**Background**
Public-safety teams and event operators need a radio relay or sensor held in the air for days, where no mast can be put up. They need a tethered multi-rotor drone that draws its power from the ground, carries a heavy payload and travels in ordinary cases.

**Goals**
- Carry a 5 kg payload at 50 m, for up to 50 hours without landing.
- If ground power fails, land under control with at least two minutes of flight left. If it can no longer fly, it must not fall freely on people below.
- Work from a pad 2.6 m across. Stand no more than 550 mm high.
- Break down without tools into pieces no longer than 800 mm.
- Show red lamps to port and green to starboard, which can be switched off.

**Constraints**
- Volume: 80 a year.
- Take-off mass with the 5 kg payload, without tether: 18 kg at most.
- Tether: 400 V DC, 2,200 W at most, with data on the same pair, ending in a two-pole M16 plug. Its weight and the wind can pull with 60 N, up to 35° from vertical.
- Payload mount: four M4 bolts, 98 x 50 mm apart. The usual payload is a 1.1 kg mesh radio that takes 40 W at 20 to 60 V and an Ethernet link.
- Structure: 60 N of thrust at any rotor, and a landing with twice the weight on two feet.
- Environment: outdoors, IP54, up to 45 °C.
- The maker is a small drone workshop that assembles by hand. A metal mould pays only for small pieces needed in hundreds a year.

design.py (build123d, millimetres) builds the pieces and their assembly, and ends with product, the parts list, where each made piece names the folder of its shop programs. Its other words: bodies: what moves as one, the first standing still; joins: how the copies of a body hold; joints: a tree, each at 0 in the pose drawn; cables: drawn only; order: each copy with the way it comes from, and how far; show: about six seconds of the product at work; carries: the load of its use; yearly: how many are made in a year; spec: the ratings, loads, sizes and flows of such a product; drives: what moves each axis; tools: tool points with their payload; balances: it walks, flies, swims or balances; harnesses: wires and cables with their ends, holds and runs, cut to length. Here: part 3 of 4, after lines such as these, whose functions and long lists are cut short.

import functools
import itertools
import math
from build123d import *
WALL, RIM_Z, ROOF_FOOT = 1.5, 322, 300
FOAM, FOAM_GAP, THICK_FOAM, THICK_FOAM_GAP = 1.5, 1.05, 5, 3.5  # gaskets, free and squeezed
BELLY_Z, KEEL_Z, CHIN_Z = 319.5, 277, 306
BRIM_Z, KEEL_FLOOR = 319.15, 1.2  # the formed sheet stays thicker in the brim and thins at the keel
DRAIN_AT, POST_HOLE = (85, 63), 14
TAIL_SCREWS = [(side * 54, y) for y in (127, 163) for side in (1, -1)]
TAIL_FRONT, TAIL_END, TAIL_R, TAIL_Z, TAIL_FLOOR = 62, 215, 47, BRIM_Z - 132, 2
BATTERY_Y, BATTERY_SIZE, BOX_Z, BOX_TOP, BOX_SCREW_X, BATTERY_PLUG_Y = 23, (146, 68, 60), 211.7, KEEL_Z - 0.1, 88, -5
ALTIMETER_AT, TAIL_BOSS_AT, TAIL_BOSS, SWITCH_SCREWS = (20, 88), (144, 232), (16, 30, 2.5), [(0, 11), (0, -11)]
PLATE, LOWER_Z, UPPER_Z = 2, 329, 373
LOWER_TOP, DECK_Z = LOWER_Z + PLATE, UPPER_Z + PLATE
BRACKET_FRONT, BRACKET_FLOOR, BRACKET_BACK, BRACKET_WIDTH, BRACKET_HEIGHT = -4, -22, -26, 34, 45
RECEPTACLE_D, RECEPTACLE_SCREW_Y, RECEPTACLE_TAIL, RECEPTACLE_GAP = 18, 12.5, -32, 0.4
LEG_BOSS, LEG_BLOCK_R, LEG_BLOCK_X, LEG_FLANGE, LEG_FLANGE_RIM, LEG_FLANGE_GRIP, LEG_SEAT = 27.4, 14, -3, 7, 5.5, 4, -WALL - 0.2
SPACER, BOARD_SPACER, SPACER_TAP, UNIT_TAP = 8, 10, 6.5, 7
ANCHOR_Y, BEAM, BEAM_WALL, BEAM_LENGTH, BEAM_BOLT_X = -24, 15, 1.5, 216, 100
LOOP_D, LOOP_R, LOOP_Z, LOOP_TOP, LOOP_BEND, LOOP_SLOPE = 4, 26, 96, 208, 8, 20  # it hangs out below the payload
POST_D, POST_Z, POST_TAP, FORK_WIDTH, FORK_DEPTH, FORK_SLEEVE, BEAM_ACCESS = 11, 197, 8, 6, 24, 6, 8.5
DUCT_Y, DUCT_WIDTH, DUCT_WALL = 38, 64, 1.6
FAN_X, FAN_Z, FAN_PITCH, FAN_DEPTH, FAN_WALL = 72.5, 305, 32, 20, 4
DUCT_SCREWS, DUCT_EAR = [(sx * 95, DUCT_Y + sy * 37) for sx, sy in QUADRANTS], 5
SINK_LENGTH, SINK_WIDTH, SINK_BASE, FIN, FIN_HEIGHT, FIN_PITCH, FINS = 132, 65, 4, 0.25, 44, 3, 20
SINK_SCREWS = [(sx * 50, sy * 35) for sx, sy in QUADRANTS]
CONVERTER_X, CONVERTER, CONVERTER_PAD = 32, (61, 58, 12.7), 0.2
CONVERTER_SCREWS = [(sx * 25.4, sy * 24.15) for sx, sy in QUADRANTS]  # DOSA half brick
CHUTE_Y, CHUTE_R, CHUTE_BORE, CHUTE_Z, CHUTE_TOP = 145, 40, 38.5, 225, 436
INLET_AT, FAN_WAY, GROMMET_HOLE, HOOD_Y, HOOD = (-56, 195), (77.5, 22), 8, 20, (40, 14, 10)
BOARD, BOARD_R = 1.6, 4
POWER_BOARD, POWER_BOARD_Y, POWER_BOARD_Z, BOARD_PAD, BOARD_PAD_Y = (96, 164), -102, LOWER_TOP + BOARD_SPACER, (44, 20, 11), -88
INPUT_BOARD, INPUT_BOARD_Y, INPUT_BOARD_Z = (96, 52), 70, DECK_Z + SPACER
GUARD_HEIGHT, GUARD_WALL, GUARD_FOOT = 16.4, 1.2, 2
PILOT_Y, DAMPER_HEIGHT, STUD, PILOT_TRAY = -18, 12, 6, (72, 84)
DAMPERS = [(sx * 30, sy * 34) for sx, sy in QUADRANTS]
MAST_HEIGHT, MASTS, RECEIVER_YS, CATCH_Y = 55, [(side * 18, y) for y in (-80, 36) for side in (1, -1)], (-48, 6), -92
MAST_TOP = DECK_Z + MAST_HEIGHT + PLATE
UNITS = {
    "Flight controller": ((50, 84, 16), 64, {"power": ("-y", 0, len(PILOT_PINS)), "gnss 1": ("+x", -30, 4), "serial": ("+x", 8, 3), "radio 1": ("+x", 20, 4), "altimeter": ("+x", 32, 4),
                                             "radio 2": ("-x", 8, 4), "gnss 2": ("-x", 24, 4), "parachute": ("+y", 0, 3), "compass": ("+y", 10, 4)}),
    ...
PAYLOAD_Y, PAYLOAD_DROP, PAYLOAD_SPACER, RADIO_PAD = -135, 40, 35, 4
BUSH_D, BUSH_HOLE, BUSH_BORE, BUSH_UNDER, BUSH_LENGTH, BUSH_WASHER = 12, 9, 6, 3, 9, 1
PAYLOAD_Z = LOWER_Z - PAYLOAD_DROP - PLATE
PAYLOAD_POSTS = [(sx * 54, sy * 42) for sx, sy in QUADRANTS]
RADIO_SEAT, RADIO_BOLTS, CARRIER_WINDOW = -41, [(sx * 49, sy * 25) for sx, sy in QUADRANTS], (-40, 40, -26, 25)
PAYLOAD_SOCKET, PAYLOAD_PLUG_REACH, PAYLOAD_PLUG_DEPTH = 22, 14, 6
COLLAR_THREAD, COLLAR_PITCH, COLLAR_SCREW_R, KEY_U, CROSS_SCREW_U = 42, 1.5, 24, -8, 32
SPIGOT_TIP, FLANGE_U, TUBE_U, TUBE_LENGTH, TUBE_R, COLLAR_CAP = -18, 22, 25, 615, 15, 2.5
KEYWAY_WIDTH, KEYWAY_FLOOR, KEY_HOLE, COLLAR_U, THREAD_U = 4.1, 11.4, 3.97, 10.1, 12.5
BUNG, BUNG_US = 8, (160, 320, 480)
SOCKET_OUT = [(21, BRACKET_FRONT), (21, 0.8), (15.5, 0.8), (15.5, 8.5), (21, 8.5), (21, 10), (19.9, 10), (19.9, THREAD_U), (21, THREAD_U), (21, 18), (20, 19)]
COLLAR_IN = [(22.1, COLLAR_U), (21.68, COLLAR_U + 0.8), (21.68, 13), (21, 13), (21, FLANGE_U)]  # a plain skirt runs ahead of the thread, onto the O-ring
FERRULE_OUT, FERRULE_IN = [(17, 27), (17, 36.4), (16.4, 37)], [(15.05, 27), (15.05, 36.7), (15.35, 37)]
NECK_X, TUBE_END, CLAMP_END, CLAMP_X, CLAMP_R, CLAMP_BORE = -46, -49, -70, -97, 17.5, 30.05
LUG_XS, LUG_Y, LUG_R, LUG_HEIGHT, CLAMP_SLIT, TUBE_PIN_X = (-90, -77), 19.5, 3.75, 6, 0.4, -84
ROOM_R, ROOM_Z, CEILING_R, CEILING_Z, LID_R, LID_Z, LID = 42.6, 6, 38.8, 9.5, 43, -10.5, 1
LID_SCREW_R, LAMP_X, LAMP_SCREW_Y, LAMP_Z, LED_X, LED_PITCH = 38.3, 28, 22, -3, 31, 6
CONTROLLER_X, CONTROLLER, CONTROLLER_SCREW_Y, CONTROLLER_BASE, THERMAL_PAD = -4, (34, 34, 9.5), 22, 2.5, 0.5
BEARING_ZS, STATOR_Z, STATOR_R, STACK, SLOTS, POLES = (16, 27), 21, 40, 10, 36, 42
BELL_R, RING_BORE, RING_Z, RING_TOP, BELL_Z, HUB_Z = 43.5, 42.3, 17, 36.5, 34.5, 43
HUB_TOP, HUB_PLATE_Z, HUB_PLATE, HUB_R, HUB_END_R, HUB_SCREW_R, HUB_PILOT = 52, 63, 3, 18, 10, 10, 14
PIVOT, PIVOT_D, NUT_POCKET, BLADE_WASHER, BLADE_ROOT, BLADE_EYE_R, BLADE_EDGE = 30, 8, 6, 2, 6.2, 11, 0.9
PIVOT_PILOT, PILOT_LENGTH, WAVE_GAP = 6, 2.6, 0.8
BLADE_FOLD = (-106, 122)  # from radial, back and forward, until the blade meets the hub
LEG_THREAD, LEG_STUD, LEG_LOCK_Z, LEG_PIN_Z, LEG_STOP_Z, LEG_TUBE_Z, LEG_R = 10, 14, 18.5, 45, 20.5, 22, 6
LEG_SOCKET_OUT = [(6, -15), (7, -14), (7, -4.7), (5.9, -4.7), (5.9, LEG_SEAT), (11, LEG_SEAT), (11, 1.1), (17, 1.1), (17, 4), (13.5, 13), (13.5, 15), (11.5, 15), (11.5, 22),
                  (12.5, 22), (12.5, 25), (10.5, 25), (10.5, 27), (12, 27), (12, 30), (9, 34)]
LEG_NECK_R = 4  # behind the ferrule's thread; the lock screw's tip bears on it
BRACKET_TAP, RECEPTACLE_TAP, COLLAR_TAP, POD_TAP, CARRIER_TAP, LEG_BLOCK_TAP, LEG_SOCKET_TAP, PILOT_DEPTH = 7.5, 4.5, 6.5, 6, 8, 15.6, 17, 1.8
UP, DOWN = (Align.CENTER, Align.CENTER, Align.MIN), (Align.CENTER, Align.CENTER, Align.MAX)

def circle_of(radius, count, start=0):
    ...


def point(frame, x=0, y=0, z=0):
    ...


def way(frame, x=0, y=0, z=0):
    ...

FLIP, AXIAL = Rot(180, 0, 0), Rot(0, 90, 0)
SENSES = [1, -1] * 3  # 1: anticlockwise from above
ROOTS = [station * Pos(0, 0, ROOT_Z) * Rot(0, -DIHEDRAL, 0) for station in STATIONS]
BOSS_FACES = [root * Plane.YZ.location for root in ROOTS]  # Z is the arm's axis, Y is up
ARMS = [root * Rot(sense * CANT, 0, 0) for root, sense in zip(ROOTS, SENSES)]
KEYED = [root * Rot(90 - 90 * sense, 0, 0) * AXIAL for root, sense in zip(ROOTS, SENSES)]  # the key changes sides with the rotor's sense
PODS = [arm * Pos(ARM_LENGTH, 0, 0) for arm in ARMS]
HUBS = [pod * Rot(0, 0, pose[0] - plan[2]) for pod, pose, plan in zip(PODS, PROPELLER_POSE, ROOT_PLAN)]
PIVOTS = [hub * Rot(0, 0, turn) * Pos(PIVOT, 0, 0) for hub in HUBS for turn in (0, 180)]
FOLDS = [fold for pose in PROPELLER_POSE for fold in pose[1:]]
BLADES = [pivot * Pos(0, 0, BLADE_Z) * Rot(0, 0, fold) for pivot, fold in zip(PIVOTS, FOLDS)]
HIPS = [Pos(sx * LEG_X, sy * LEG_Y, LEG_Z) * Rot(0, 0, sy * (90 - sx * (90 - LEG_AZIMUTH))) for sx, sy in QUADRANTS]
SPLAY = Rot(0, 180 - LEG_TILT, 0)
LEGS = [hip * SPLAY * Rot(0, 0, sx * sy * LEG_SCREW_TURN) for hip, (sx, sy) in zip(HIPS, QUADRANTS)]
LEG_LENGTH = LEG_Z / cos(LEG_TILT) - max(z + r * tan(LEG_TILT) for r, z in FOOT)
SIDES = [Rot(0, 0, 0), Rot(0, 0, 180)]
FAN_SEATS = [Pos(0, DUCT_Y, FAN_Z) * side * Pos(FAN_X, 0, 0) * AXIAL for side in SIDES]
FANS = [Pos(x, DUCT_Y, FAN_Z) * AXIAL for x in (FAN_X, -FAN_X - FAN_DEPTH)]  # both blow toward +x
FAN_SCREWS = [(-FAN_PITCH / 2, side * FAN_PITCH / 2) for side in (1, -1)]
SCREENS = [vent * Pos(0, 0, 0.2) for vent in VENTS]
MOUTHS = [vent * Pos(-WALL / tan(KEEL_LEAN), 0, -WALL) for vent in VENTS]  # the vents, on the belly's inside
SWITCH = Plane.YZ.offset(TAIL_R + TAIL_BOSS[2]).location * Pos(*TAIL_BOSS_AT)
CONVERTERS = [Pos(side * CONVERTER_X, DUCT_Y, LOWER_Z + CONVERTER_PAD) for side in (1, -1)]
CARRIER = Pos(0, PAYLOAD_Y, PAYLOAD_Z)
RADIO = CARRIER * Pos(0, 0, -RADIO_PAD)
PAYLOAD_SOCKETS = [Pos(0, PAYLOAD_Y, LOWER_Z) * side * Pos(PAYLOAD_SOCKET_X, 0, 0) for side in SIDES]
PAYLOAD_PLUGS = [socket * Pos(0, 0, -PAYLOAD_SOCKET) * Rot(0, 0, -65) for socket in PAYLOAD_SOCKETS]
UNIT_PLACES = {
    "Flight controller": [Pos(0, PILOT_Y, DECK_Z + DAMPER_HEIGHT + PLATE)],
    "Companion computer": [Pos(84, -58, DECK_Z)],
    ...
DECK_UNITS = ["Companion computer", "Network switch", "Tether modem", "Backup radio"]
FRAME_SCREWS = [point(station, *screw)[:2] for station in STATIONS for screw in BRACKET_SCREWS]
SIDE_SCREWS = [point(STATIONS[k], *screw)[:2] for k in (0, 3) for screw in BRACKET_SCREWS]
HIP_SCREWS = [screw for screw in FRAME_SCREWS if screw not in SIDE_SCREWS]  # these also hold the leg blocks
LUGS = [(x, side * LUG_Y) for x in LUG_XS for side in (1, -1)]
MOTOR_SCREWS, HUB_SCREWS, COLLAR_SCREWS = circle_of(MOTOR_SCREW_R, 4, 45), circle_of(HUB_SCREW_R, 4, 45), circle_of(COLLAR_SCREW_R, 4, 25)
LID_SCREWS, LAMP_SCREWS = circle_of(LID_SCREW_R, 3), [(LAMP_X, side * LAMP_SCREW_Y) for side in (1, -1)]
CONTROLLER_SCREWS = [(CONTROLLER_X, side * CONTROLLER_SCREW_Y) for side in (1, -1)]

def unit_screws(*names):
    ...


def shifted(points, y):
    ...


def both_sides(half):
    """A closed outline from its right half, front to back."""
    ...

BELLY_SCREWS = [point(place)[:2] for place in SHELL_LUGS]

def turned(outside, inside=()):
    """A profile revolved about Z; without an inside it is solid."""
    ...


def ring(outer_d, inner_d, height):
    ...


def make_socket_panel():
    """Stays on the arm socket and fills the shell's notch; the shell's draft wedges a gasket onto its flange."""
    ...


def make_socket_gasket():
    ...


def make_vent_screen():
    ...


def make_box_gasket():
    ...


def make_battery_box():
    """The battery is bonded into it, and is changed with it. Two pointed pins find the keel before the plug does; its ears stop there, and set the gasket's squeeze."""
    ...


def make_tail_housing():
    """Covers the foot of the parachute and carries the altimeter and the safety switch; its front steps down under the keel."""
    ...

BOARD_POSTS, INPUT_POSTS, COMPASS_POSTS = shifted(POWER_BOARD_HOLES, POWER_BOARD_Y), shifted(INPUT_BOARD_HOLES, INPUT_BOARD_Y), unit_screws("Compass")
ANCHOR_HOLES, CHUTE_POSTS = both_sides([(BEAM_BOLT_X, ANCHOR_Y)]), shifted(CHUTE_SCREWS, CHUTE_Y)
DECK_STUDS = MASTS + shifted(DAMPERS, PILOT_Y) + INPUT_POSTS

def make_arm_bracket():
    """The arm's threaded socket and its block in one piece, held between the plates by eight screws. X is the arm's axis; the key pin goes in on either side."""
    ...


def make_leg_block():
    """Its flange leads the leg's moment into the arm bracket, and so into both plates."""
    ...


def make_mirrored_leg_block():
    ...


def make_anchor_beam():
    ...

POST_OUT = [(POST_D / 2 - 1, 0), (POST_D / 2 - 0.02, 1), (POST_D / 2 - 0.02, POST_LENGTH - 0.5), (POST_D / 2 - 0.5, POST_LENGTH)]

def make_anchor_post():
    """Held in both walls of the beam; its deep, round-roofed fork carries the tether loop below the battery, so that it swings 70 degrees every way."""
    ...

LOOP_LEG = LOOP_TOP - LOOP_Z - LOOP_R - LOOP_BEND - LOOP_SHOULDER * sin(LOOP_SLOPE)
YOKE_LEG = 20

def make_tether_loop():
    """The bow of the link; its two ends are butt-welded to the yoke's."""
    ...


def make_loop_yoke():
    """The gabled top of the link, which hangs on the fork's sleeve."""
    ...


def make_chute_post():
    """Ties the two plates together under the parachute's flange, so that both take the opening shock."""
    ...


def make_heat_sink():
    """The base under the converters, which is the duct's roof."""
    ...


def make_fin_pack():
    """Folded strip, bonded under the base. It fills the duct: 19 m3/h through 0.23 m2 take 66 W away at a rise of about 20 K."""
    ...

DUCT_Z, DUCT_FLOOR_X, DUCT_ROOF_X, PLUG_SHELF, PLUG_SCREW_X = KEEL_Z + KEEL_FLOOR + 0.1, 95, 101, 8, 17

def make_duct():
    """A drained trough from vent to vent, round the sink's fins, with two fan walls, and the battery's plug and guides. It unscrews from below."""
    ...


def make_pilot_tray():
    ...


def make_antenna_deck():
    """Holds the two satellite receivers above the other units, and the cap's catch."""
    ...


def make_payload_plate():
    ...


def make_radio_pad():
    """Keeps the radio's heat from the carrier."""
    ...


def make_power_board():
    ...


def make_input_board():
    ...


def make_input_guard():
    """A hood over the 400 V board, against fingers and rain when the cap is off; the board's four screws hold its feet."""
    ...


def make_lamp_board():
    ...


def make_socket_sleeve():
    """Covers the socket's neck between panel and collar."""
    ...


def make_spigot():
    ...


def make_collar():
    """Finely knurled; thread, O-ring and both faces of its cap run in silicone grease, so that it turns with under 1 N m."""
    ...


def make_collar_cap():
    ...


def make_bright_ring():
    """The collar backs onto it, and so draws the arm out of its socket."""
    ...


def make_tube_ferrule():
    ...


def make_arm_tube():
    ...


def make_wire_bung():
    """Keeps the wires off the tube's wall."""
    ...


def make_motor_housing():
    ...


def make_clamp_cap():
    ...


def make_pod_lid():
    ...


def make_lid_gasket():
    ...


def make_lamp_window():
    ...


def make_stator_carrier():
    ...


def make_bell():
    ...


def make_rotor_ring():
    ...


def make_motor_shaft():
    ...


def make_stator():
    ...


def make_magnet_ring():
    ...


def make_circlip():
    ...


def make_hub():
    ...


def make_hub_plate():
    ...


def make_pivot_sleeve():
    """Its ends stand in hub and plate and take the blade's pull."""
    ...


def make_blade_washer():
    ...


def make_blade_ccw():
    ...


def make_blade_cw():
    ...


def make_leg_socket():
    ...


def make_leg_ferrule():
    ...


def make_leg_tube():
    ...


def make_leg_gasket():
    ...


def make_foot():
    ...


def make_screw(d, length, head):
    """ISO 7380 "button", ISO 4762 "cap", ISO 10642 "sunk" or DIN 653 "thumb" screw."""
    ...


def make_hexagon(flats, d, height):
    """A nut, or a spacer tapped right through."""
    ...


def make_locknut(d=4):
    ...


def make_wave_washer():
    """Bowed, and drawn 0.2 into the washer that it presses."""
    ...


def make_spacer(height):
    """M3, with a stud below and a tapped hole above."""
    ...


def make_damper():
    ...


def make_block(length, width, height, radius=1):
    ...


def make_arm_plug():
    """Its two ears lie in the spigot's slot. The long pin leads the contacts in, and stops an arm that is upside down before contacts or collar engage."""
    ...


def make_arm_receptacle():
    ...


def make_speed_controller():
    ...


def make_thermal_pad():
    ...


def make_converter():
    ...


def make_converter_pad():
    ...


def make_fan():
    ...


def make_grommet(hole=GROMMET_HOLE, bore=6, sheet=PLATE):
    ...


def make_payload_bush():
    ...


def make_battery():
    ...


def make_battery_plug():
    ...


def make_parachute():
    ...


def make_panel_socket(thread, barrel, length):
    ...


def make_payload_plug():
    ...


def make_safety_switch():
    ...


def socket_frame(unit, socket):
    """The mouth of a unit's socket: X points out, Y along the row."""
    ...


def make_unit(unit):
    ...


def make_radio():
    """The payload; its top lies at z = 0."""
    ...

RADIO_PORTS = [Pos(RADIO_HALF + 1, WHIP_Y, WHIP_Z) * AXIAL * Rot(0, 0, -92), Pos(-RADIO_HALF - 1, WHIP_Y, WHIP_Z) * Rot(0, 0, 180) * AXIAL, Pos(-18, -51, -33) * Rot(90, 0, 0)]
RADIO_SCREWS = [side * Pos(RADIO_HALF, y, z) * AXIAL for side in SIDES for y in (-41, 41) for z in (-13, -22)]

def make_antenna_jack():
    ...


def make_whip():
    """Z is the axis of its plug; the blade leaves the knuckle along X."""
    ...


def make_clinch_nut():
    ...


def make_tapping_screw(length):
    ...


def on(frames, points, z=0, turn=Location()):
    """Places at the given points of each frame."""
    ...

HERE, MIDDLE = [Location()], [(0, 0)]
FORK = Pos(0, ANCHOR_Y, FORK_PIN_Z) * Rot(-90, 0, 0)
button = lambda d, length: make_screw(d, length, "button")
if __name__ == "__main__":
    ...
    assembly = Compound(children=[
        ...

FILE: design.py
        *[place * make_vent_screen() for place in SCREENS],  # Vent screen
        *[place * make_spacer(SPACER) for place in on(HERE, TAIL_SCREWS + DUCT_SCREWS, LOWER_Z, FLIP)],  # Belly standoff
        *[place * make_hexagon(5.5, 3, 2.4) for place in on(HERE, TAIL_SCREWS + DUCT_SCREWS, LOWER_TOP) + on(HERE, BOARD_POSTS, LOWER_Z, FLIP)],  # Standoff nut
        *[place * ring(7, 3.2, SPACER) for place in on(HERE, BELLY_SCREWS, LOWER_Z - SPACER)],  # Belly spacer
        *[place * button(3, 16) for place in on(HERE, BELLY_SCREWS, BRIM_Z, FLIP)],  # Belly screw
        Pos(0, 0, TAIL_Z) * make_tail_housing(),  # Tail housing-1
        *[place * button(3, 10) for place in on(HERE, TAIL_SCREWS, BRIM_Z - 3, FLIP)],  # Tail screw
        SWITCH * make_safety_switch(),  # Safety switch-1
        *[place * make_tapping_screw(6.5) for place in on([SWITCH], SWITCH_SCREWS, 1.5)],  # Switch screw
        Pos(0, BATTERY_Y, BOX_Z) * make_battery_box(),  # Battery box-1
        Pos(0, BATTERY_Y, BOX_Z + WALL) * make_block(130, 56, THICK_FOAM),  # Battery pad-1
        Pos(0, BATTERY_Y, BOX_TOP - FOAM_GAP) * make_box_gasket(),  # Box gasket-1
        Pos(0, BATTERY_Y, KEEL_Z - BATTERY_SIZE[2] - 0.3) * make_battery(),  # Battery-1
        *[place * make_screw(4, 10, "thumb") for place in on(HERE, both_sides([(BOX_SCREW_X, BATTERY_Y)]), BOX_TOP - 4, FLIP)],  # Battery thumb screw
        *[place * turned([(2.5, -6), (2.5, 0)], [(2, -6), (2, 0)]) for place in on(HERE, both_sides([(BOX_SCREW_X, BATTERY_Y)]), DUCT_Z, FLIP)],  # Duct insert
        Pos(0, BATTERY_PLUG_Y, DUCT_Z + PLUG_SHELF) * make_battery_plug(),  # Battery plug-1
        *[place * make_tapping_screw(9.5) for place in on(HERE, both_sides([(PLUG_SCREW_X, BATTERY_PLUG_Y)]), DUCT_Z + PLUG_SHELF + 2.5)],  # Battery plug screw
        # Frame
        *[root * make_arm_bracket() for root in ROOTS],  # Arm bracket
        *[place * button(4, 8) for place in on(HERE, SIDE_SCREWS, LOWER_Z, FLIP)],  # Lower frame screw
        *[place * button(4, 8) for place in on(HERE, FRAME_SCREWS, DECK_Z)],  # Upper frame screw
        *[root * AXIAL * make_arm_receptacle() for root in ROOTS],  # Arm receptacle
        *[place * button(3, 6) for place in on([root * AXIAL for root in ROOTS], circle_of(RECEPTACLE_SCREW_Y, 2, 90), BRACKET_BACK - 2.5, FLIP)],  # Receptacle screw
        *[place * make_socket_sleeve() for place in KEYED],  # Socket sleeve
        *[face * make_socket_panel() for face in BOSS_FACES],  # Socket panel
        *[face * Pos(0, 0, -WALL - FOAM_GAP) * make_socket_gasket() for face in BOSS_FACES],  # Socket gasket
        *[place * Pos(0, 0, THREAD_U - 1.2) * Torus(SOCKET_OUT[6][0] + 1, 1) for place in KEYED],  # Collar O-ring
        *[place * Pos(0, KEYWAY_FLOOR + 0.3, KEY_U) * Rot(-90, 0, 0) * Cylinder(2, 6, align=UP) for place in KEYED],  # Key pin
        Pos(0, ANCHOR_Y, LOWER_Z - BEAM / 2) * make_anchor_beam(),  # Anchor beam-1
        Pos(0, ANCHOR_Y, LOOP_Z + LOOP_R) * make_tether_loop(),  # Tether loop-1
        Pos(0, ANCHOR_Y, LOOP_Z + LOOP_R + LOOP_LEG - YOKE_LEG) * make_loop_yoke(),  # Loop yoke-1
        Pos(0, ANCHOR_Y, POST_Z) * make_anchor_post(),  # Anchor post-1
        Pos(0, ANCHOR_Y, LOWER_TOP) * button(5, 10),  # Post screw-1
        Pos(0, ANCHOR_Y, KEEL_Z + KEEL_FLOOR - WALL) * make_grommet(POST_HOLE, 10.5, WALL),  # Post grommet-1
        FORK * Pos(0, 0, -FORK_WIDTH / 2) * ring(FORK_SLEEVE, 4.2, FORK_WIDTH),  # Fork sleeve-1
        FORK * Pos(0, 0, POST_OUT[1][0]) * button(4, 18),  # Fork bolt-1
        FORK * FLIP * Pos(0, 0, POST_OUT[1][0]) * make_locknut(),  # Fork nut-1
        *[place * button(4, 10) for place in on(HERE, ANCHOR_HOLES, LOWER_Z - BEAM_WALL, FLIP)],  # Anchor bolt
        *[place * make_locknut() for place in on(HERE, ANCHOR_HOLES, LOWER_TOP)],  # Anchor locknut
        # Power
        Pos(0, DUCT_Y, LOWER_Z - SINK_BASE) * make_heat_sink(),  # Heat sink-1
        Pos(SINK_LENGTH / 2, DUCT_Y - (FINS - 1) * FIN_PITCH / 2, LOWER_Z - SINK_BASE - FIN_HEIGHT - 0.05) * Rot(0, 0, 90) * make_fin_pack(),  # Fin pack-1
        *[place * Pos(0, 0, -CONVERTER_PAD) * make_converter_pad() for place in CONVERTERS],  # Converter pad
        *[place * button(3, 6) for place in on(HERE, shifted(SINK_SCREWS, DUCT_Y), LOWER_TOP)],  # Sink screw
        *[place * make_converter() for place in CONVERTERS],  # Converter
        *[place * button(3, 16) for place in on(CONVERTERS, CONVERTER_SCREWS, CONVERTER[2])],  # Converter screw
        Pos(0, DUCT_Y, DUCT_Z) * make_duct(),  # Duct-1
        *[place * button(3, 10) for place in on(HERE, DUCT_SCREWS, LOWER_Z - SPACER - DUCT_EAR, FLIP)],  # Duct screw
        *[place * make_grommet() for place in on(HERE, both_sides([FAN_WAY]), LOWER_Z)],  # Fan grommet
        *[place * make_fan() for place in FANS],  # Fan
        *[place * button(3, 30) for place in on(FAN_SEATS, FAN_SCREWS, -FAN_WALL, FLIP)],  # Fan screw
        *[place * make_locknut(3) for place in on(FAN_SEATS, FAN_SCREWS, FAN_DEPTH)],  # Fan nut
        Pos(0, POWER_BOARD_Y, POWER_BOARD_Z) * make_power_board(),  # Power board-1
        *[place * make_spacer(BOARD_SPACER) for place in on(HERE, BOARD_POSTS, LOWER_TOP)],  # Power board standoff
        Pos(0, BOARD_PAD_Y, LOWER_TOP) * make_block(*BOARD_PAD),  # Board pad-1
        *[place * button(3, 6) for place in on(HERE, BOARD_POSTS, POWER_BOARD_Z + BOARD)],  # Power board screw
        Pos(0, INPUT_BOARD_Y, INPUT_BOARD_Z) * make_input_board(),  # Input board-1
        *[place * make_spacer(SPACER) for place in on(HERE, INPUT_POSTS, DECK_Z)],  # Input board standoff
        Pos(0, INPUT_BOARD_Y, INPUT_BOARD_Z + BOARD) * make_input_guard(),  # Input guard-1
        *[place * button(3, 8) for place in on(HERE, INPUT_POSTS, INPUT_BOARD_Z + BOARD + GUARD_FOOT)],  # Input board screw
        Pos(*INLET_AT, LOWER_Z) * make_panel_socket(16, 18, 26),  # Tether inlet-1
        Pos(*INLET_AT, LOWER_TOP) * make_hexagon(19, 16, 3),  # Inlet nut-1
        # Avionics
        *[place * make_damper() for place in on(HERE, shifted(DAMPERS, PILOT_Y), DECK_Z)],  # Damper
        Pos(0, PILOT_Y, DECK_Z + DAMPER_HEIGHT) * make_pilot_tray(),  # Pilot tray-1
        *[place * button(3, 6) for place in on(HERE, shifted(DAMPERS, PILOT_Y), DECK_Z + DAMPER_HEIGHT + PLATE)],  # Tray screw
        *[place * make_spacer(MAST_HEIGHT) for place in on(HERE, MASTS, DECK_Z) + on(HERE, COMPASS_POSTS, DECK_Z + MAST_HEIGHT, FLIP)],  # Antenna spacer
        *[place * make_hexagon(5.5, 3, 2.4) for place in on(HERE, DECK_STUDS, UPPER_Z, FLIP)],  # Deck nut
        Pos(0, 0, MAST_TOP - PLATE) * make_antenna_deck(),  # Antenna deck-1
        *[place * button(3, 6) for place in on(HERE, MASTS, MAST_TOP)],  # Antenna deck screw
        *[place * make_unit("Flight controller") for place in UNIT_PLACES["Flight controller"]],  # Flight controller
        *[place * make_unit("Companion computer") for place in UNIT_PLACES["Companion computer"]],  # Companion computer

        *[place * make_unit("Network switch") for place in UNIT_PLACES["Network switch"]],  # Network switch
        *[place * make_unit("Tether modem") for place in UNIT_PLACES["Tether modem"]],  # Tether modem
        *[place * make_unit("Backup radio") for place in UNIT_PLACES["Backup radio"]],  # Backup radio
        *[place * make_unit("Satellite receiver") for place in UNIT_PLACES["Satellite receiver"]],  # Satellite receiver
        *[place * make_unit("Altimeter") for place in UNIT_PLACES["Altimeter"]],  # Altimeter
        *[place * make_unit("Compass") for place in UNIT_PLACES["Compass"]],  # Compass
        *[Pos(place) * FLIP * button(3, 6) for place in unit_screws("Flight controller", *DECK_UNITS, "Satellite receiver", "Altimeter")],  # Unit screw
        *[place * button(3, 6) for place in on(HERE, COMPASS_POSTS, UPPER_Z, FLIP)],  # Compass screw
        Pos(0, CHUTE_Y, DECK_Z) * make_parachute(),  # Parachute-1
        *[place * button(4, 12) for place in on(HERE, CHUTE_POSTS, DECK_Z + 3)],  # Parachute screw
        *[place * make_chute_post() for place in on(HERE, CHUTE_POSTS, LOWER_TOP)],  # Chute post
        *[place * button(4, 8) for place in on(HERE, CHUTE_POSTS, LOWER_Z, FLIP)],  # Chute post screw
        # Payload
        *[place * make_clinch_nut() for place in on([CARRIER], RADIO_BOLTS, PLATE)],  # Clinch nut
        *[place * ring(7, 4, PAYLOAD_SPACER) for place in on([CARRIER], PAYLOAD_POSTS, LOWER_Z - PAYLOAD_SPACER - PAYLOAD_Z)],  # Payload spacer
        *[place * button(4, 10) for place in on([CARRIER], PAYLOAD_POSTS, LOWER_TOP - PAYLOAD_Z)],  # Payload screw
        *[place * make_payload_bush() for place in on([CARRIER], PAYLOAD_POSTS)],  # Payload bush
        *[place * ring(BUSH_BORE, 4.2, BUSH_LENGTH) for place in on([CARRIER], PAYLOAD_POSTS, -BUSH_UNDER)],  # Bush sleeve
        *[place * ring(BUSH_D, 4.3, BUSH_WASHER) for z in (BUSH_LENGTH, -BUSH_WASHER) for place in on([CARRIER], PAYLOAD_POSTS, z - BUSH_UNDER)],  # Bush washer
        *[place * button(4, 20) for place in on([CARRIER], PAYLOAD_POSTS, -BUSH_UNDER - BUSH_WASHER, FLIP)],  # Bush screw
        CARRIER * make_payload_plate(),  # Payload plate-1
        RADIO * make_radio_pad(),  # Radio pad-1
        RADIO * make_radio(),  # Radio-1
        *[place * make_screw(4, 50, "cap") for place in on([RADIO], RADIO_BOLTS, RADIO_SEAT, FLIP)],  # Radio bolt
        *[RADIO * port * make_antenna_jack() for port in RADIO_PORTS],  # Antenna jack
        *[RADIO * place * button(3, 6) for place in RADIO_SCREWS],  # Radio case screw
        *[RADIO * port * Pos(0, 0, 4) * make_whip() for port in RADIO_PORTS[:2]],  # Whip antenna
        *[place * make_panel_socket(8, 10, PAYLOAD_SOCKET) for place in PAYLOAD_SOCKETS],  # Payload socket
        *[place * Pos(0, 0, PLATE) * make_hexagon(11, 8, 2.5) for place in PAYLOAD_SOCKETS],  # Payload socket nut
        *[place * make_payload_plug() for place in PAYLOAD_PLUGS],  # Payload plug
        # Arms
        *[place * make_spigot() for place in KEYED],  # Spigot
        *[place * Pos(0, 0, 13) * Torus(12.55, 0.75) for place in KEYED],  # Spigot O-ring
        *[root * AXIAL * Pos(0, 0, SPIGOT_TIP) * make_arm_plug() for root in ROOTS],  # Arm plug
        *[place * make_collar() for place in KEYED],  # Collar
        *[place * Pos(0, 0, FLANGE_U) * make_collar_cap() for place in KEYED],  # Collar cap
        *[place * button(2.5, 8) for place in on(KEYED, COLLAR_SCREWS, FLANGE_U + COLLAR_CAP)],  # Collar screw
        *[place * Pos(0, 0, TUBE_U) * make_bright_ring() for place in KEYED],  # Bright ring
        *[place * make_tube_ferrule() for place in KEYED],  # Tube ferrule
        *[place * side * Pos(0, FERRULE_OUT[0][0], CROSS_SCREW_U) * Rot(-90, 0, 0) * button(3, 8) for place in KEYED for side in SIDES],  # Cross screw
        *[place * Pos(0, 0, TUBE_U) * make_arm_tube() for place in KEYED],  # Arm tube
        *[arm * AXIAL * Pos(0, 0, u - BUNG / 2) * make_wire_bung() for arm in ARMS for u in BUNG_US],  # Wire bung
        *[pod * make_motor_housing() for pod in PODS],  # Motor housing
        *[pod * FLIP * make_clamp_cap() for pod in PODS],  # Clamp cap
        *[place * button(3, 12) for place in on(PODS, LUGS, 0.5 - LUG_HEIGHT, FLIP)],  # Clamp screw
        *[pod * Pos(TUBE_PIN_X, 0, CLAMP_R) * button(3, 4) for pod in PODS],  # Tube lock screw
        *[pod * Pos(CONTROLLER_X, 0, CEILING_Z) * FLIP * make_thermal_pad() for pod in PODS],  # Thermal pad
        *[pod * Pos(CONTROLLER_X, 0, CEILING_Z - THERMAL_PAD) * FLIP * make_speed_controller() for pod in PODS],  # Speed controller
        *[place * button(3, 6) for place in on(PODS, CONTROLLER_SCREWS, CEILING_Z - THERMAL_PAD - CONTROLLER_BASE, FLIP)],  # Controller screw
        *[pod * Pos(LAMP_X, 0, LAMP_Z) * FLIP * make_lamp_board() for pod in PODS],  # Lamp board
        *[place * button(2.5, 6) for place in on(PODS, LAMP_SCREWS, LAMP_Z - BOARD, FLIP)],  # Lamp screw
        *[pod * Pos(0, 0, LID_Z - LID) * make_pod_lid() for pod in PODS],  # Pod lid
        *[pod * Pos(0, 0, LID_Z) * make_lid_gasket() for pod in PODS],  # Lid gasket
        *[place * button(2.5, 6) for place in on(PODS, LID_SCREWS, LID_Z - LID, FLIP)],  # Lid screw
        *[pod * Pos(LED_X - 1.5, 0, LID_Z) * make_lamp_window() for pod in PODS],  # Lamp window
        # Motors
        *[pod * make_stator_carrier() for pod in PODS],  # Stator carrier
        *[place * make_screw(4, 10, "sunk") for place in on(PODS, MOTOR_SCREWS, CEILING_Z, FLIP)],  # Motor screw
        *[pod * Pos(0, 0, STATOR_Z) * make_stator() for pod in PODS],  # Stator
        *[pod * Pos(0, 0, z) * ring(24, 16.4, 6) for pod in PODS for z in BEARING_ZS],  # Bearing outer ring
        *[hub * Pos(0, 0, z) * ring(15.8, 12, 6) for hub in HUBS for z in BEARING_ZS],  # Bearing inner ring
        *[hub * make_bell() for hub in HUBS],  # Bell
        *[hub * make_motor_shaft() for hub in HUBS],  # Motor shaft
        *[hub * Pos(0, 0, RING_Z) * make_rotor_ring() for hub in HUBS],  # Rotor ring
        *[hub * Pos(0, 0, STATOR_Z - 1.5) * make_magnet_ring() for hub in HUBS],  # Magnet ring
        *[hub * Pos(0, 0, BEARING_ZS[0] - 0.5) * ring(16, 12.1, 0.5) for hub in HUBS],  # Shim
        *[hub * Pos(0, 0, BEARING_ZS[0] - 1.55) * make_circlip() for hub in HUBS],  # Circlip
        # Propellers
        *[hub * Pos(0, 0, HUB_Z) * make_hub() for hub in HUBS],  # Hub
        *[hub * Pos(0, 0, HUB_PLATE_Z) * make_hub_plate() for hub in HUBS],  # Hub plate
        *[place * button(3, 30) for place in on(HUBS, HUB_SCREWS, HUB_PLATE_Z + HUB_PLATE)],  # Hub screw
        *[place * make_pivot_sleeve() for place in on(PIVOTS, MIDDLE, HUB_TOP)],  # Pivot sleeve
        *[pivot * Pos(0, 0, z) * make_blade_washer() for pivot in PIVOTS for z in (HUB_TOP + WAVE_GAP, HUB_PLATE_Z - BLADE_WASHER)],  # Blade washer
        *[place * make_wave_washer() for place in on(PIVOTS, MIDDLE, HUB_TOP)],  # Wave washer
        *[place * button(4, 25) for place in on(PIVOTS, MIDDLE, HUB_PLATE_Z + HUB_PLATE)],  # Pivot bolt
        *[place * make_locknut() for place in on(PIVOTS, MIDDLE, HUB_Z + NUT_POCKET, FLIP)],  # Pivot nut
        *[place * make_blade_ccw() for k, place in enumerate(BLADES) if SENSES[k // 2] > 0],  # Blade CCW
        *[place * make_blade_cw() for k, place in enumerate(BLADES) if SENSES[k // 2] < 0],  # Blade CW
        # Legs
        *[hip * make_leg_block() for hip in HIPS[::2]],  # Leg block
        *[hip * make_mirrored_leg_block() for hip in HIPS[1::2]],  # Mirrored leg block
        *[place * button(4, 12) for place in on(HERE, HIP_SCREWS, LOWER_Z - LEG_FLANGE_GRIP, FLIP)],  # Leg block screw
        *[leg * make_leg_socket() for leg in LEGS],  # Leg socket
        *[leg * Pos(0, 0, LEG_SOCKET_OUT[7][1] - FOAM) * make_leg_gasket() for leg in LEGS],  # Leg gasket
        *[leg * Pos(LEG_NECK_R + 8, 0, LEG_LOCK_Z) * AXIAL * button(3, 8) for leg in LEGS],  # Leg lock screw
        *[leg * make_leg_ferrule() for leg in LEGS],  # Leg ferrule
        *[leg * Pos(0, 0, LEG_TUBE_Z) * make_leg_tube() for leg in LEGS],  # Leg tube
        *[leg * Pos(LEG_R, 0, LEG_PIN_Z) * AXIAL * button(2.5, 8) for leg in LEGS],  # Leg tube screw
        *[leg * Pos(0, 0, LEG_LENGTH) * make_foot() for leg in LEGS],  # Foot
    ])


# ================================================================ Parts list
BLACK, WHITE, CARBON, STEEL = "black anodised", "#f0f0ee plastic", "#3a3a3c plastic", "stainless steel"
ALLOY, HARD_ALLOY, SHEET_ALLOY = "aluminium 6061-T6", "aluminium 7075-T6", "aluminium 5052-H32"


def made(material, finish, *names, **more):
    return {name: {"folder": name.lower().replace(" ", "_"), "material": material, "finish": finish, **more} for name in names}


def bought(what, finish, *names, **more):
    return {name: {"bought": what, "finish": finish, **more} for name in names}


def thread(male, d, pitch, z0, z1, x=0, y=0):
    return {"male": male, "d": d, "pitch": pitch, "from": [x, y, z0], "to": [x, y, z1]}


def cased(name, what, grams, finish="#26282c plastic"):
    return bought(what, finish, name, grams=grams, threads=[thread(False, 3, 0.5, 0, UNIT_TAP, y=side * UNITS[name][1] / 2) for side in (1, -1)])


def spacers(height, *names):
    return bought(f"hexagon spacer M3 x {height}, male and female", "aluminium", *names, material=ALLOY,
                  threads=[thread(True, 3, 0.5, 0, -STUD), thread(False, 3, 0.5, height, height - SPACER_TAP)])


PIECES = {
    **made("ASA", WHITE, "Shell", "Belly", "Cap", "Cap plug", "Cap post", "Battery box", "Tail housing", "Socket panel", "Shell lug"),
    **made("ASA", "#1c1c1e plastic", "Duct", "Socket sleeve"),
    **made("ABS V0", "orange plastic", "Input guard"),
    **made("foam", "black rubber", "Belly gasket", "Chin seal", "Tail seal", "Vent gasket", "Box gasket", "Wire bung", "Socket gasket", "Leg gasket", "Lid gasket"),
    **made(HARD_ALLOY, BLACK, "Lower plate", "Upper plate", "Hub", "Hub plate"),
    **made(ALLOY, BLACK, "Payload plate", "Collar cap", "Tube ferrule", "Motor housing", "Clamp cap", "Stator carrier", "Bell", "Chute post"),
    **made(ALLOY, BLACK, "Arm bracket", threads=[{"male": True, "d": COLLAR_THREAD, "pitch": COLLAR_PITCH, "from": [SOCKET_OUT[-1][1], 0, 0], "to": [THREAD_U, 0, 0]}]),
    **made(ALLOY, BLACK, "Collar", threads=[thread(False, COLLAR_THREAD, COLLAR_PITCH, COLLAR_IN[-2][1], FLANGE_U)]),
    **made(HARD_ALLOY, "aluminium", "Spigot", "Anchor post"),
    **made(HARD_ALLOY, BLACK, "Leg block", "Mirrored leg block",
           threads=[{"male": False, "d": LEG_STUD, "pitch": 1.5, "from": point(SPLAY, z=LEG_SEAT), "to": point(SPLAY, z=LEG_SEAT - LEG_BLOCK_TAP)}]),
    **made(HARD_ALLOY, BLACK, "Leg socket", threads=[thread(True, LEG_STUD, 1.5, -15, -4.7), thread(False, LEG_THREAD, 1.5, LEG_STOP_Z, LEG_STOP_Z - LEG_SOCKET_TAP)]),
    **made(HARD_ALLOY, BLACK, "Leg ferrule", threads=[thread(True, LEG_THREAD, 1.5, 6, 16.5)]),
    **made(SHEET_ALLOY, BLACK, "Pod lid", "Pilot tray"),
    **made(SHEET_ALLOY, "aluminium", "Antenna deck", "Bright ring"),
    **made(SHEET_ALLOY, "#f0f0ee paint", "Vent screen"),
    **made(ALLOY, "aluminium", "Anchor beam", "Heat sink"),
    **made("aluminium 1050-H14", "aluminium", "Fin pack"),
    **made("stainless steel 316", STEEL, "Tether loop", "Loop yoke"),
    **made("stainless steel 303", STEEL, "Pivot sleeve", "Motor shaft"),
    **made("mild steel S235", "black paint", "Rotor ring"),
    **made("acetal (POM)", "black plastic", "Blade washer", "Radio pad"),
    **made("PA6-GF30", "#6e6e70 plastic", "Blade CCW", "Blade CW"),
    **made("rubber EPDM", "black rubber", "Foot"),
    **made("acrylic", "clear white", "Lamp window"),
    **made("FR4", "green plastic", "Power board", "Input board", "Lamp board"),
    **bought("roll-wrapped carbon fibre tube 30 x 28, ground to h9, cut and drilled to order", CARBON, "Arm tube", material="carbon fibre", grams=86),
    **bought("roll-wrapped carbon fibre tube 12 x 10, ground to h9, cut and drilled to order", "#242422 plastic", "Leg tube", material="carbon fibre", grams=16),
    **bought("frameless brushless motor 8010, 36 slots, 42 poles, 100 rpm/V, 50 V 900 W", "copper", "Stator", grams=135),
    **bought("frameless brushless motor 8010, 36 slots, 42 poles, 100 rpm/V, 50 V 900 W", "nickel", "Magnet ring", grams=33),
    **bought("BEARING 6901", STEEL, "Bearing outer ring", grams=7),  # stainless, with two rubber seals
    **bought("BEARING 6901", STEEL, "Bearing inner ring", grams=4),
    **bought("shim washer 12 x 16 x 0.5, stainless", STEEL, "Shim", material="stainless steel 304"),  # picked in steps of 0.1 to take up the end play
    **bought("circlip DIN 471 12 x 1, stainless", STEEL, "Circlip", material="stainless spring steel 301", flexible=True),
    **bought("potted sensorless speed controller 60 V 30 A, which stops braking above 54 V", "#2a3550 plastic", "Speed controller", grams=28),
    **bought("thermal pad 0.5 mm, die-cut", "grey rubber", "Thermal pad", material="silicone"),
    **bought("thermal pad 0.2 mm, 3 W/m K, die-cut for a half brick", "grey rubber", "Converter pad", material="silicone"),
    **bought("soft thermal gap pad 44 x 20 x 11, 5 W/m K", "grey rubber", "Board pad", material="silicone", grams=25),
    **bought("polarised blind-mate connector, 2 x 30 A and 4 signal contacts: plug with potted leads", "black plastic", "Arm plug", material="PBT-GF30", grams=7),
    **bought("polarised blind-mate connector, 2 x 30 A and 4 signal contacts: receptacle with floating contacts", "black plastic", "Arm receptacle", material="PBT-GF30", grams=7),
    **bought("isolated half-brick DC-DC converter 400 V to 50 V, 24 A, 97% efficient, droop current sharing", "#202020 plastic", "Converter", material=ALLOY, grams=125),
    **bought("rubber grommet, 6 bore for an 8 hole in 2 mm sheet", "black rubber", "Fan grommet", "Cap grommet", material="rubber EPDM"),
    **bought("rubber grommet, 10.5 bore for a 14 hole in 1.5 mm sheet", "black rubber", "Post grommet", material="rubber EPDM"),
    **bought("silicone gel isolating bush 12 x 9, 6 bore, for a 9 hole, 3 N/mm", "black rubber", "Payload bush", material="silicone"),  # for the radio; a like plate with 12 N/mm comes in the case for 5 kg
    **bought("spacer sleeve 6 x 4.2 x 9, aluminium", "aluminium", "Bush sleeve", material=ALLOY),
    **bought("wide washer ISO 7093 for M4, stainless", "blackened stainless steel", "Bush washer", material="stainless steel 304"),
    **bought("spacer sleeve 7 x 3.2 x 8, aluminium", "aluminium", "Belly spacer", material=ALLOY),
    **bought("sealed locking toggle switch on a flange, with a JST GH socket, 60 V 0.1 A", "nickel", "Safety switch", grams=7),
    **bought("fan 40 x 40 x 20, 12 V 3 W, 25 m3/h, 300 Pa, IP55", "black plastic", "Fan", grams=35),
    **bought("lithium battery 12S 44.4 V 3300 mAh with protection for 80 A, 80 A fuse, balancer, thermistor and anti-spark XT90", "#2848a0 plastic", "Battery", grams=1100),
    **bought("foam pad 130 x 56 x 5, acrylic adhesive on both faces", "black rubber", "Battery pad", material="foam"),
    **bought("self-adhesive extra-soft microcellular foam tape 3 x 3, 6 kPa at a third", "black rubber", "Cap seal", material="foam"),
    **bought("XT90 panel plug with AWG10 leads", "yellow plastic", "Battery plug", grams=12),
    **bought("parachute in a 250 N spring ejector 80 x 211, for 18 kg, with self-powered trigger and cut-off contact", "#b02820 paint", "Parachute", material=ALLOY, grams=530),
    **bought("sealed push-pull panel socket M16, 2 poles, 600 V 10 A", "nickel", "Tether inlet", grams=25, threads=[thread(True, 16, 1, 8, 0)]),
    **bought("panel nut M16 x 1", "nickel", "Inlet nut", material="brass C360", threads=[thread(False, 16, 1, 0, 3)]),
    **bought("sealed M8 panel socket, 4 poles, 60 V 4 A", "nickel", "Payload socket", grams=10, threads=[thread(True, 8, 0.5, 8, 0)]),
    **bought("panel nut M8 x 0.5", "nickel", "Payload socket nut", material="brass C360", threads=[thread(False, 8, 0.5, 0, 2.5)]),
    **bought("snap-in angled M8 plug, 4 poles", "nickel", "Payload plug", grams=6),
    **cased("Flight controller", "flight controller with three inertial units, barometer and compass, 5 V 3 W", 75, "#d86a1c plastic"),
    **cased("Companion computer", "companion computer 12 V 6 W", 85),
    **cased("Network switch", "Ethernet hub, three ports, 12 V 1 W", 30),
    **cased("Tether modem", "power-line modem 100 Mb/s with isolating line transformer, 12 V 2 W", 28),
    **cased("Backup radio", "telemetry radio with stub antenna, 5 V 2 W", 24),
    **cased("Satellite receiver", "GNSS receiver with patch antenna, 5 V 0.5 W", 28),
    **cased("Altimeter", "laser altimeter 100 m, 5 V 0.6 W", 20),
    **cased("Compass", "three-axis compass module, 5 V 0.1 W", 8),
    **bought("finned mesh radio 20 to 60 V 40 W", "#f25c14 paint", "Radio", material=ALLOY, grams=1040,
             threads=[{"male": False, "d": 3, "pitch": 0.5, "from": point(place), "to": point(place, z=-6.5)} for place in RADIO_SCREWS]),
    **bought("finned mesh radio 20 to 60 V 40 W", "gold", "Antenna jack", material="brass C360", grams=6),  # they come with the radio
    **bought("whip antenna with knuckle, 190 mm", "#222224 plastic", "Whip antenna", grams=20),
    **bought("rubber bobbin mount 9 x 12, M3 male and female", "#3c9cd0 rubber", "Damper", grams=2.5, threads=[thread(True, 3, 0.5, 0, -STUD), thread(False, 3, 0.5, DAMPER_HEIGHT, 7)]),
    **spacers(MAST_HEIGHT, "Antenna spacer"),
    **spacers(SPACER, "Belly standoff", "Input board standoff"),
    **spacers(BOARD_SPACER, "Power board standoff"),
    **bought("round spacer M4 x 35, female", "#77706e paint", "Payload spacer", material=ALLOY, threads=[thread(False, 4, 0.7, 0, PAYLOAD_SPACER)]),
    **bought("spacer sleeve 6 x 4.2 x 6, stainless", STEEL, "Fork sleeve", material="stainless steel 303"),
    **bought("knurled thumb screw DIN 653 M4 x 10, stainless", STEEL, "Battery thumb screw", material="stainless steel 304", threads=[thread(True, 4, 0.7, 0, -10)]),
    **bought("ORING 23.6x1.5", "black rubber", "Spigot O-ring"),
    **bought("ORING 39x2", "black rubber", "Collar O-ring"),  # the collar's skirt squeezes it, and so can't shake loose
    **bought("INSERT M4x6", "brass", "Duct insert"),
    **bought("CLINCH M4", STEEL, "Clinch nut"),
    **bought("INSERT M3x4", "brass", "Lug insert"),
    **bought("bowed spring washer 8.4 x 15 x 0.5, 1.7 high when free, stainless", STEEL, "Wave washer", material="stainless spring steel 301", flexible=True),
    **bought("ISO2338 4x6", STEEL, "Key pin"),
    **bought("ISO4032 M3", STEEL, "Deck nut", "Standoff nut"),
    **bought("ISO10511 M3", STEEL, "Fan nut"),
    **bought("ISO10511 M4", STEEL, "Anchor locknut", "Fork nut", "Pivot nut"),
    **bought("ISO10642 M4x10", STEEL, "Motor screw"),
    **bought("ISO4762 M4x50", STEEL, "Radio bolt"),
    **bought("ISO7380 M2.5x6", STEEL, "Lamp screw", "Lid screw"),
    **bought("ISO7380 M2.5x8", STEEL, "Collar screw", "Leg tube screw"),
    **bought("ISO7380 M3x4", STEEL, "Tube lock screw"),
    **bought("ISO7380 M3x6", STEEL, "Sink screw", "Power board screw", "Compass screw", "Tray screw", "Antenna deck screw", "Unit screw", "Controller screw",
             "Receptacle screw", "Radio case screw"),
    **bought("ISO7380 M3x8", STEEL, "Input board screw", "Cross screw", "Leg lock screw"),
    **bought("ISO7380 M3x10", STEEL, "Tail screw", "Duct screw"),
    **bought("ISO7380 M3x12", STEEL, "Clamp screw"),
    **bought("ISO7380 M3x16", STEEL, "Converter screw", "Belly screw"),
    **bought("ISO7380 M3x30", "blackened stainless steel", "Hub screw", "Fan screw"),
    **bought("ISO7380 M4x8", STEEL, "Lower frame screw", "Upper frame screw", "Chute post screw"),
    **bought("ISO7380 M4x10", STEEL, "Payload screw", "Anchor bolt"),
    **bought("ISO7380 M4x12", STEEL, "Parachute screw", "Leg block screw"),
    **bought("ISO7380 M4x18", STEEL, "Fork bolt"),
    **bought("ISO7380 M4x20", "blackened stainless steel", "Bush screw"),
    **bought("ISO7380 M4x25", STEEL, "Pivot bolt"),
    **bought("ISO7380 M5x10", STEEL, "Post screw"),
    **bought("TAPPING 2.9x6.5", STEEL, "Switch screw"),
    **bought("TAPPING 2.9x9.5", STEEL, "Battery plug screw"),
}


# ================================================================ Joints and order of assembly
def copies(name, count=1, batch=0):
    """The names of one batch of a piece's copies."""
    return [f"{name}-{batch * count + k + 1}" for k in range(count)]


def blade_name(k):
    return f"Blade {'CCW' if SENSES[k // 2] > 0 else 'CW'}-{k // 4 * 2 + k % 2 + 1}"


BODIES, DRIVES = {"airframe": [], "loop": ["Tether loop-1", "Loop yoke-1"]}, []
JOINTS = [{"name": "loop", "type": "ball", "on": "airframe", "moves": "loop", "at": (0, ANCHOR_Y, LOOP_TOP), "axis": (0, 0, 1), "slack": True}]  # a link through a fork
# Every screw in metal that has no locknut gets medium threadlocker; the thumb and leg lock screws,
# which are worked in the field, have a nylon patch instead. Neither is listed as a join
JOINS = [["Cap plug-1", "Cap-1", "glue"], ["Cap post-1", "Cap-1", "glue"], ["Cap post-1", "Cap grommet-1", "snap"], ["Cap seal-1", "Shell-1", "glue"],
         ["Cap plug-1", "Parachute-1", "snap"], ["Fin pack-1", "Heat sink-1", "glue"], ["Board pad-1", "Lower plate-1", "glue"],
         ["Tether loop-1", "Loop yoke-1", "weld"],  # two TIG butt welds, dressed flush; each link is pull-tested
         ["Battery-1", "Battery pad-1", "glue"], ["Battery pad-1", "Battery box-1", "glue"], ["Box gasket-1", "Battery box-1", "glue"], *[[name, "Duct-1", "glue"] for name in copies("Vent gasket", 2)],
         *[[name, "Belly-1", "glue"] for name in ["Belly gasket-1", "Tail seal-1", *copies("Vent screen", 2), *copies("Chin seal", 2), *copies("Belly spacer", 12)]],
         *[[name, "Duct-1", "press"] for name in copies("Duct insert", 2)],  # knurled, and melted in
         *[join for n in range(1, 13) for join in ([f"Shell lug-{n}", "Shell-1", "glue"], [f"Lug insert-{n}", f"Shell lug-{n}", "press"])],
         *[[name, "Payload plate-1", "press"] for name in copies("Clinch nut", 4)],
         *[[f"Whip antenna-{n}", f"Antenna jack-{n}", "press"] for n in (1, 2)],  # screwed on by its coupling nut
         *[[f"Payload plug-{n}", f"Payload socket-{n}", "press"] for n in (1, 2)],  # held by its own snap ring
         *[join for n in range(1, 5) for join in ([f"Leg ferrule-{n}", f"Leg tube-{n}", "glue"], [f"Foot-{n}", f"Leg tube-{n}", "press"])]]
for k, pod in enumerate(PODS):
    n = k + 1
    counts = {"Bell": 1, "Motor shaft": 1, "Rotor ring": 1, "Magnet ring": 1, "Shim": 1, "Circlip": 1, "Bearing inner ring": 2, "Hub": 1, "Hub plate": 1,
              "Hub screw": 4, "Pivot sleeve": 2, "Wave washer": 2, "Blade washer": 4, "Pivot bolt": 2, "Pivot nut": 2}
    BODIES[f"rotor {n}"] = [copy for name, count in counts.items() for copy in copies(name, count, k)]
    JOINTS.append({"name": f"rotor {n}", "type": "hinge", "on": "airframe", "moves": f"rotor {n}", "at": point(pod, z=STATOR_Z), "axis": way(pod, z=1)})
    DRIVES.append({"joint": f"rotor {n}", "by": [f"Stator-{n}", f"Magnet ring-{n}"], "rated": 1.4, "peak": 2, "speed": 19200})  # 0.095 N m/A at 15 A, of the 18 that the motor bears, and at 21 A; laden hover takes 1.25 in front, and 1.38 with the tether
    JOINS += [[f"{a}-{n}", f"{b}-{n}", how] for a, b, how in [("Key pin", "Arm bracket", "press"), ("Spigot", "Arm tube", "glue"), ("Arm plug", "Spigot", "glue"),
              ("Socket panel", "Arm bracket", "glue"), ("Socket gasket", "Socket panel", "glue"), ("Socket sleeve", "Socket panel", "glue"), ("Lid gasket", "Pod lid", "glue"),
              ("Stator", "Motor housing", "glue"), ("Arm tube", "Motor housing", "glue"),  # these two are silicone, which seals the pod
              ("Clamp cap", "Arm tube", "clamp"), ("Stator", "Stator carrier", "glue"), ("Motor shaft", "Bell", "press"), ("Rotor ring", "Bell", "glue"), ("Magnet ring", "Rotor ring", "glue")]]
    JOINS += [[f"Lamp window-{n}", f"Pod lid-{n}", "glue"], *[[name, f"Stator carrier-{n}", "glue"] for name in copies("Bearing outer ring", 2, k)],
              *[[name, f"Motor shaft-{n}", "glue"] for name in copies("Bearing inner ring", 2, k)], *[[name, f"Arm tube-{n}", "press"] for name in copies("Wire bung", 3, k)]]
for k, (place, fold) in enumerate(zip(BLADES, FOLDS)):
    BODIES[f"blade {k + 1}"] = [blade_name(k)]
    JOINTS.append({"name": f"blade {k + 1}", "type": "hinge", "on": f"rotor {k // 2 + 1}", "moves": f"blade {k + 1}", "at": point(place), "axis": way(place, z=1),
                   "range": sorted(SENSES[k // 2] * end - fold for end in BLADE_FOLD), "holds_by": [f"Blade washer-{2 * k + 2}", blade_name(k)]})

ABOVE, BELOW = (0, 0, 1), (0, 0, -1)


def put(source, travel, *batches):
    """One step for each batch, or single copy, all coming the same way."""
    return [{"put": [batch] if isinstance(batch, str) else batch, "from": source, "travel": travel} for batch in batches]


def group(name, first, *steps):
    return [{"group": name, "steps": [{"put": [first] if isinstance(first, str) else first}, *[step for some in steps for step in some]]}]


def arm_steps(k):
    n, one, some = k + 1, lambda name: f"{name}-{k + 1}", lambda name, count: copies(name, count, k)
    up, down, out, back = way(PODS[k], z=1), way(PODS[k], z=-1), way(PODS[k], x=1), way(PODS[k], x=-1)
    bearings = list(zip(some("Bearing outer ring", 2), some("Bearing inner ring", 2)))
    return [
        *group(f"bell {n}", one("Bell"), put(up, 40, one("Motor shaft")), put(down, 30, one("Rotor ring"), one("Magnet ring"))),
        *group(f"motor {n}", one("Stator carrier"), put(down, 20, list(bearings[0])), put(up, 40, list(bearings[1]), one("Stator"), f"@bell {n}"),
               put(down, 10, one("Shim"), one("Circlip"))),
        *group(f"boom {n}", one("Spigot"), put(back, 50, one("Spigot O-ring"), one("Collar"), one("Arm plug")),
               put(out, 60, one("Collar cap"), some("Collar screw", 4), one("Bright ring"), one("Tube ferrule"), one("Arm tube")), put(out, 500, some("Wire bung", 3)),  # drawn in on the loom
               *[put(way(KEYED[k], y=side), 12, screw) for side, screw in zip((1, -1), some("Cross screw", 2))]),
        *group(f"lid {n}", one("Pod lid"), put(up, 5, one("Lamp window"), one("Lid gasket"))),
        *group(f"arm {n}", one("Motor housing"), put(up, 20, f"@motor {n}"),
               put(down, 40, some("Motor screw", 4), one("Thermal pad"), one("Speed controller"), some("Controller screw", 2), one("Lamp board"), some("Lamp screw", 2)),
               put(back, 60, f"@boom {n}"), put(up, 10, one("Tube lock screw")), put(down, 30, one("Clamp cap"), some("Clamp screw", 4), f"@lid {n}", some("Lid screw", 3))),
        *put(out, 60, f"@arm {n}"),  # the collar is screwed on over the last 6 mm
        *group(f"propeller {n}", one("Hub"), put(up, 40, some("Pivot sleeve", 2), some("Wave washer", 2), some("Blade washer", 4)[::2], [blade_name(2 * k), blade_name(2 * k + 1)],
                                                 some("Blade washer", 4)[1::2], one("Hub plate"), some("Pivot bolt", 2)), put(down, 15, some("Pivot nut", 2))),
        *put(up, 40, f"@propeller {n}", some("Hub screw", 4))]


def bracket_steps(k):
    n = k + 1
    return [*group(f"bracket {n}", f"Arm bracket-{n}", put(way(KEYED[k], y=1), 20, f"Key pin-{n}"),
                   put(way(ROOTS[k], x=-1), 20, f"Arm receptacle-{n}", copies("Receptacle screw", 2, k))),
            *put(ABOVE, 20, f"@bracket {n}")]


def panel_steps(k):
    return put(way(ROOTS[k], x=1), 30, *[f"{name}-{k + 1}" for name in ("Socket panel", "Socket gasket", "Socket sleeve", "Collar O-ring")])


def leg_steps(k):
    n, down, front = k + 1, way(LEGS[k], z=1), way(LEGS[k], x=1)
    return [*put(down, 25, f"Leg gasket-{n}", f"Leg socket-{n}"),
            *group(f"leg {n}", f"Leg ferrule-{n}", put(down, 35, f"Leg tube-{n}", f"Foot-{n}"), put(front, 12, f"Leg tube screw-{n}")),
            *put(down, 30, f"@leg {n}"), *put(front, 12, f"Leg lock screw-{n}")]


UNIT_SCREWS, STANDOFF_NUTS = copies("Unit screw", 18), copies("Standoff nut", 14)
ORDER = [
    {"put": ["Lower plate-1"]}, *put(ABOVE, 15, copies("Power board standoff", 6), copies("Fan grommet", 2), "Board pad-1"),
    *put(BELOW, 15, STANDOFF_NUTS[8:], copies("Belly standoff", 8)), *put(ABOVE, 15, STANDOFF_NUTS[:8]),
    *group("sink", "Heat sink-1", put(BELOW, 10, "Fin pack-1")),
    *[step for k in range(6) for step in bracket_steps(k)],
    *put(BELOW, 30, copies("Lower frame screw", 8), copies("Leg block", 2) + copies("Mirrored leg block", 2), copies("Leg block screw", 16), copies("Payload spacer", 4),
         "@sink", "Tether inlet-1", copies("Payload socket", 2), "Anchor beam-1", copies("Anchor bolt", 2), "Anchor post-1"),
    *put(ABOVE, 15, copies("Chute post", 4)), *put(BELOW, 15, copies("Chute post screw", 4)),
    *put(ABOVE, 30, copies("Anchor locknut", 2), "Post screw-1", copies("Payload screw", 4), copies("Sink screw", 4), "Inlet nut-1", copies("Payload socket nut", 2),
         copies("Converter pad", 2), copies("Converter", 2), copies("Converter screw", 8)),
    *group("duct", "Duct-1", put(BELOW, 10, copies("Duct insert", 2)), put(ABOVE, 60, copies("Fan", 2), copies("Fan nut", 4), "Battery plug-1", copies("Battery plug screw", 2)),
           *[put(way(seat, z=-1), 35, copies("Fan screw", 2, k)) + put(way(mouth, z=1), 10, f"Vent gasket-{k + 1}")
             for k, (seat, mouth) in enumerate(zip(FAN_SEATS, MOUTHS))]),
    *put(BELOW, 60, "@duct", copies("Duct screw", 4)), *put(ABOVE, 40, "Power board-1", copies("Power board screw", 6)),
    *group("autopilot", "Pilot tray-1", put(ABOVE, 10, "Flight controller-1"), put(BELOW, 10, UNIT_SCREWS[:2])),
    *group("antennas", "Antenna deck-1", put(ABOVE, 10, copies("Satellite receiver", 2), "Cap grommet-1"), put(BELOW, 10, UNIT_SCREWS[12:16])),
    *group("compass", "Compass-1", put(BELOW, 10, copies("Antenna spacer", 2, 2))),
    *group("deck", "Upper plate-1", put(ABOVE, 12, copies("Input board standoff", 4)),
           put(ABOVE, 20, ["Companion computer-1", "Network switch-1", "Tether modem-1", *copies("Backup radio", 2)]), put(BELOW, 10, UNIT_SCREWS[2:12]),
           put(ABOVE, 60, "Input board-1", "Input guard-1", copies("Input board screw", 4), copies("Damper", 4), copies("Antenna spacer", 4), "@compass"),
           put(BELOW, 10, copies("Deck nut", 12), copies("Compass screw", 2)),
           put(ABOVE, 60, "@autopilot", copies("Tray screw", 4), "@antennas", copies("Antenna deck screw", 4))),
    *put(ABOVE, 60, "@deck", copies("Upper frame screw", 24)), *put(ABOVE, 220, "Parachute-1", copies("Parachute screw", 4)),
    *[step for k in range(6) for step in panel_steps(k)],
    *group("shell", "Shell-1", put(BELOW, 30, copies("Shell lug", 12), copies("Lug insert", 12)), put(ABOVE, 10, "Cap seal-1")), *put(ABOVE, 150, "@shell"),
    *group("belly", "Belly-1", put(ABOVE, 10, "Belly gasket-1", copies("Chin seal", 2), "Tail seal-1", copies("Belly spacer", 12)), put(BELOW, 10, "Post grommet-1"),
           *[put(way(screen, z=1), 10, f"Vent screen-{k + 1}") for k, screen in enumerate(SCREENS)]),
    *group("loop", "Tether loop-1", put(ABOVE, 10, "Loop yoke-1")),
    *put(BELOW, 145, "@belly"), *put(BELOW, 20, copies("Belly screw", 12), "@loop", "Fork sleeve-1"), *put((0, 1, 0), 20, "Fork bolt-1"), *put((0, -1, 0), 10, "Fork nut-1"),
    *group("tail", "Tail housing-1", put(ABOVE, 140, "Altimeter-1"), put(BELOW, 10, UNIT_SCREWS[16:]), put((1, 0, 0), 10, "Safety switch-1", copies("Switch screw", 2))),
    *put(BELOW, 110, "@tail", copies("Tail screw", 4)),
    *group("cap", "Cap-1", put(BELOW, 40, "Cap plug-1", "Cap post-1")), *put(ABOVE, 50, "@cap"),
    *[step for k in range(4) for step in leg_steps(k)],
    *group("battery", "Battery box-1", put(ABOVE, 70, "Battery pad-1", "Box gasket-1", "Battery-1")), *put(BELOW, 30, "@battery", copies("Battery thumb screw", 2)),
    *group("carrier", "Payload plate-1", put(ABOVE, 12, copies("Clinch nut", 4), copies("Payload bush", 4), copies("Bush sleeve", 4), copies("Bush washer", 4))),
    *group("radio", ["Radio-1", *copies("Antenna jack", 3)], put(ABOVE, 10, "Radio pad-1"),
           *[put(way(side, x=1), 10, copies("Radio case screw", 4, k)) for k, side in enumerate(SIDES)],
           *[put(way(port, z=1), 15, f"Whip antenna-{k + 1}") for k, port in enumerate(RADIO_PORTS[:2])]),
    *put(BELOW, 25, "@carrier", copies("Bush washer", 4, 1), copies("Bush screw", 4)), *put(BELOW, 80, "@radio", copies("Radio bolt", 4)),
    *[{"put": [name], "path": [(0, 0, -PAYLOAD_PLUG_DEPTH - 1.6), (side * 30, -20, 0)]} for name, side in zip(copies("Payload plug", 2), (1, -1))],
    *[step for k in range(6) for step in arm_steps(k)],
]


# ================================================================ Wiring
# Rails
#   400 V 5.5 A   tether inlet > guarded input board (5 A fuse and filter for each converter, bleed resistors, Y1 data coupling) > two converters;
#                 it floats, and is doubly insulated from the airframe, which has no earth
#   50 V 44 A     each converter > 40 A fuse, and the 44.4 V battery > 80 A ideal diode, then 80 A shunt and clamps on the power board; a 1 A charger keeps the battery at 49 V
#   12 V 1.6 A    power board > 1 A fuse > lamps; 2 A fuse > fans, companion computer, network switch and modem
#   5 V 1.7 A     power board > flight controller > satellite receivers, compass, backup radios and altimeter
# Loads and inputs
#   Motors        80 A cut-off > 20 A fuse > XT30 > arm connector > speed controller in the pod > three phase leads; throttle from the flight controller by way of the power board.
#                 Hover with 5 kg takes about 1,880 W of the tether's 2,200, and 2,160 W at 18 kg with tether; in gusts and climbs the converters droop and the battery adds the rest
#   Lamps         12 V, switched by a transistor on the power board, through the arm connectors; two-lead LEDs, red one way round and green the other
#   Payload       3 A fuse > right socket; Ethernet from the switch > left socket
#   Watch         the flight controller reads the bus's volts and amps, and, with the charger paused, the battery's own volts; without them it doesn't arm
#   Stop          the safety switch on the tail, or the parachute trigger's contact, opens the cut-off with no software between;
#                 with the tether unplugged, pulling the battery off its XT90 plug switches everything off
def end(copy, by, at, out, row, **more):
    return {"on": copy, "by": by, "at": at, "out": out, "row": row, **more}


def socket(board, number):
    return {"board": board, "ref": f"J{number}"}

def unit_end(unit, name, copy=1):
    frame = UNIT_PLACES[unit][copy - 1] * socket_frame(unit, name)
    return end(f"{unit}-{copy}", f"JST GH {UNITS[unit][2][name][2]}", point(frame), way(frame, x=1), way(frame, y=1), keyed="by the lead's length and label")
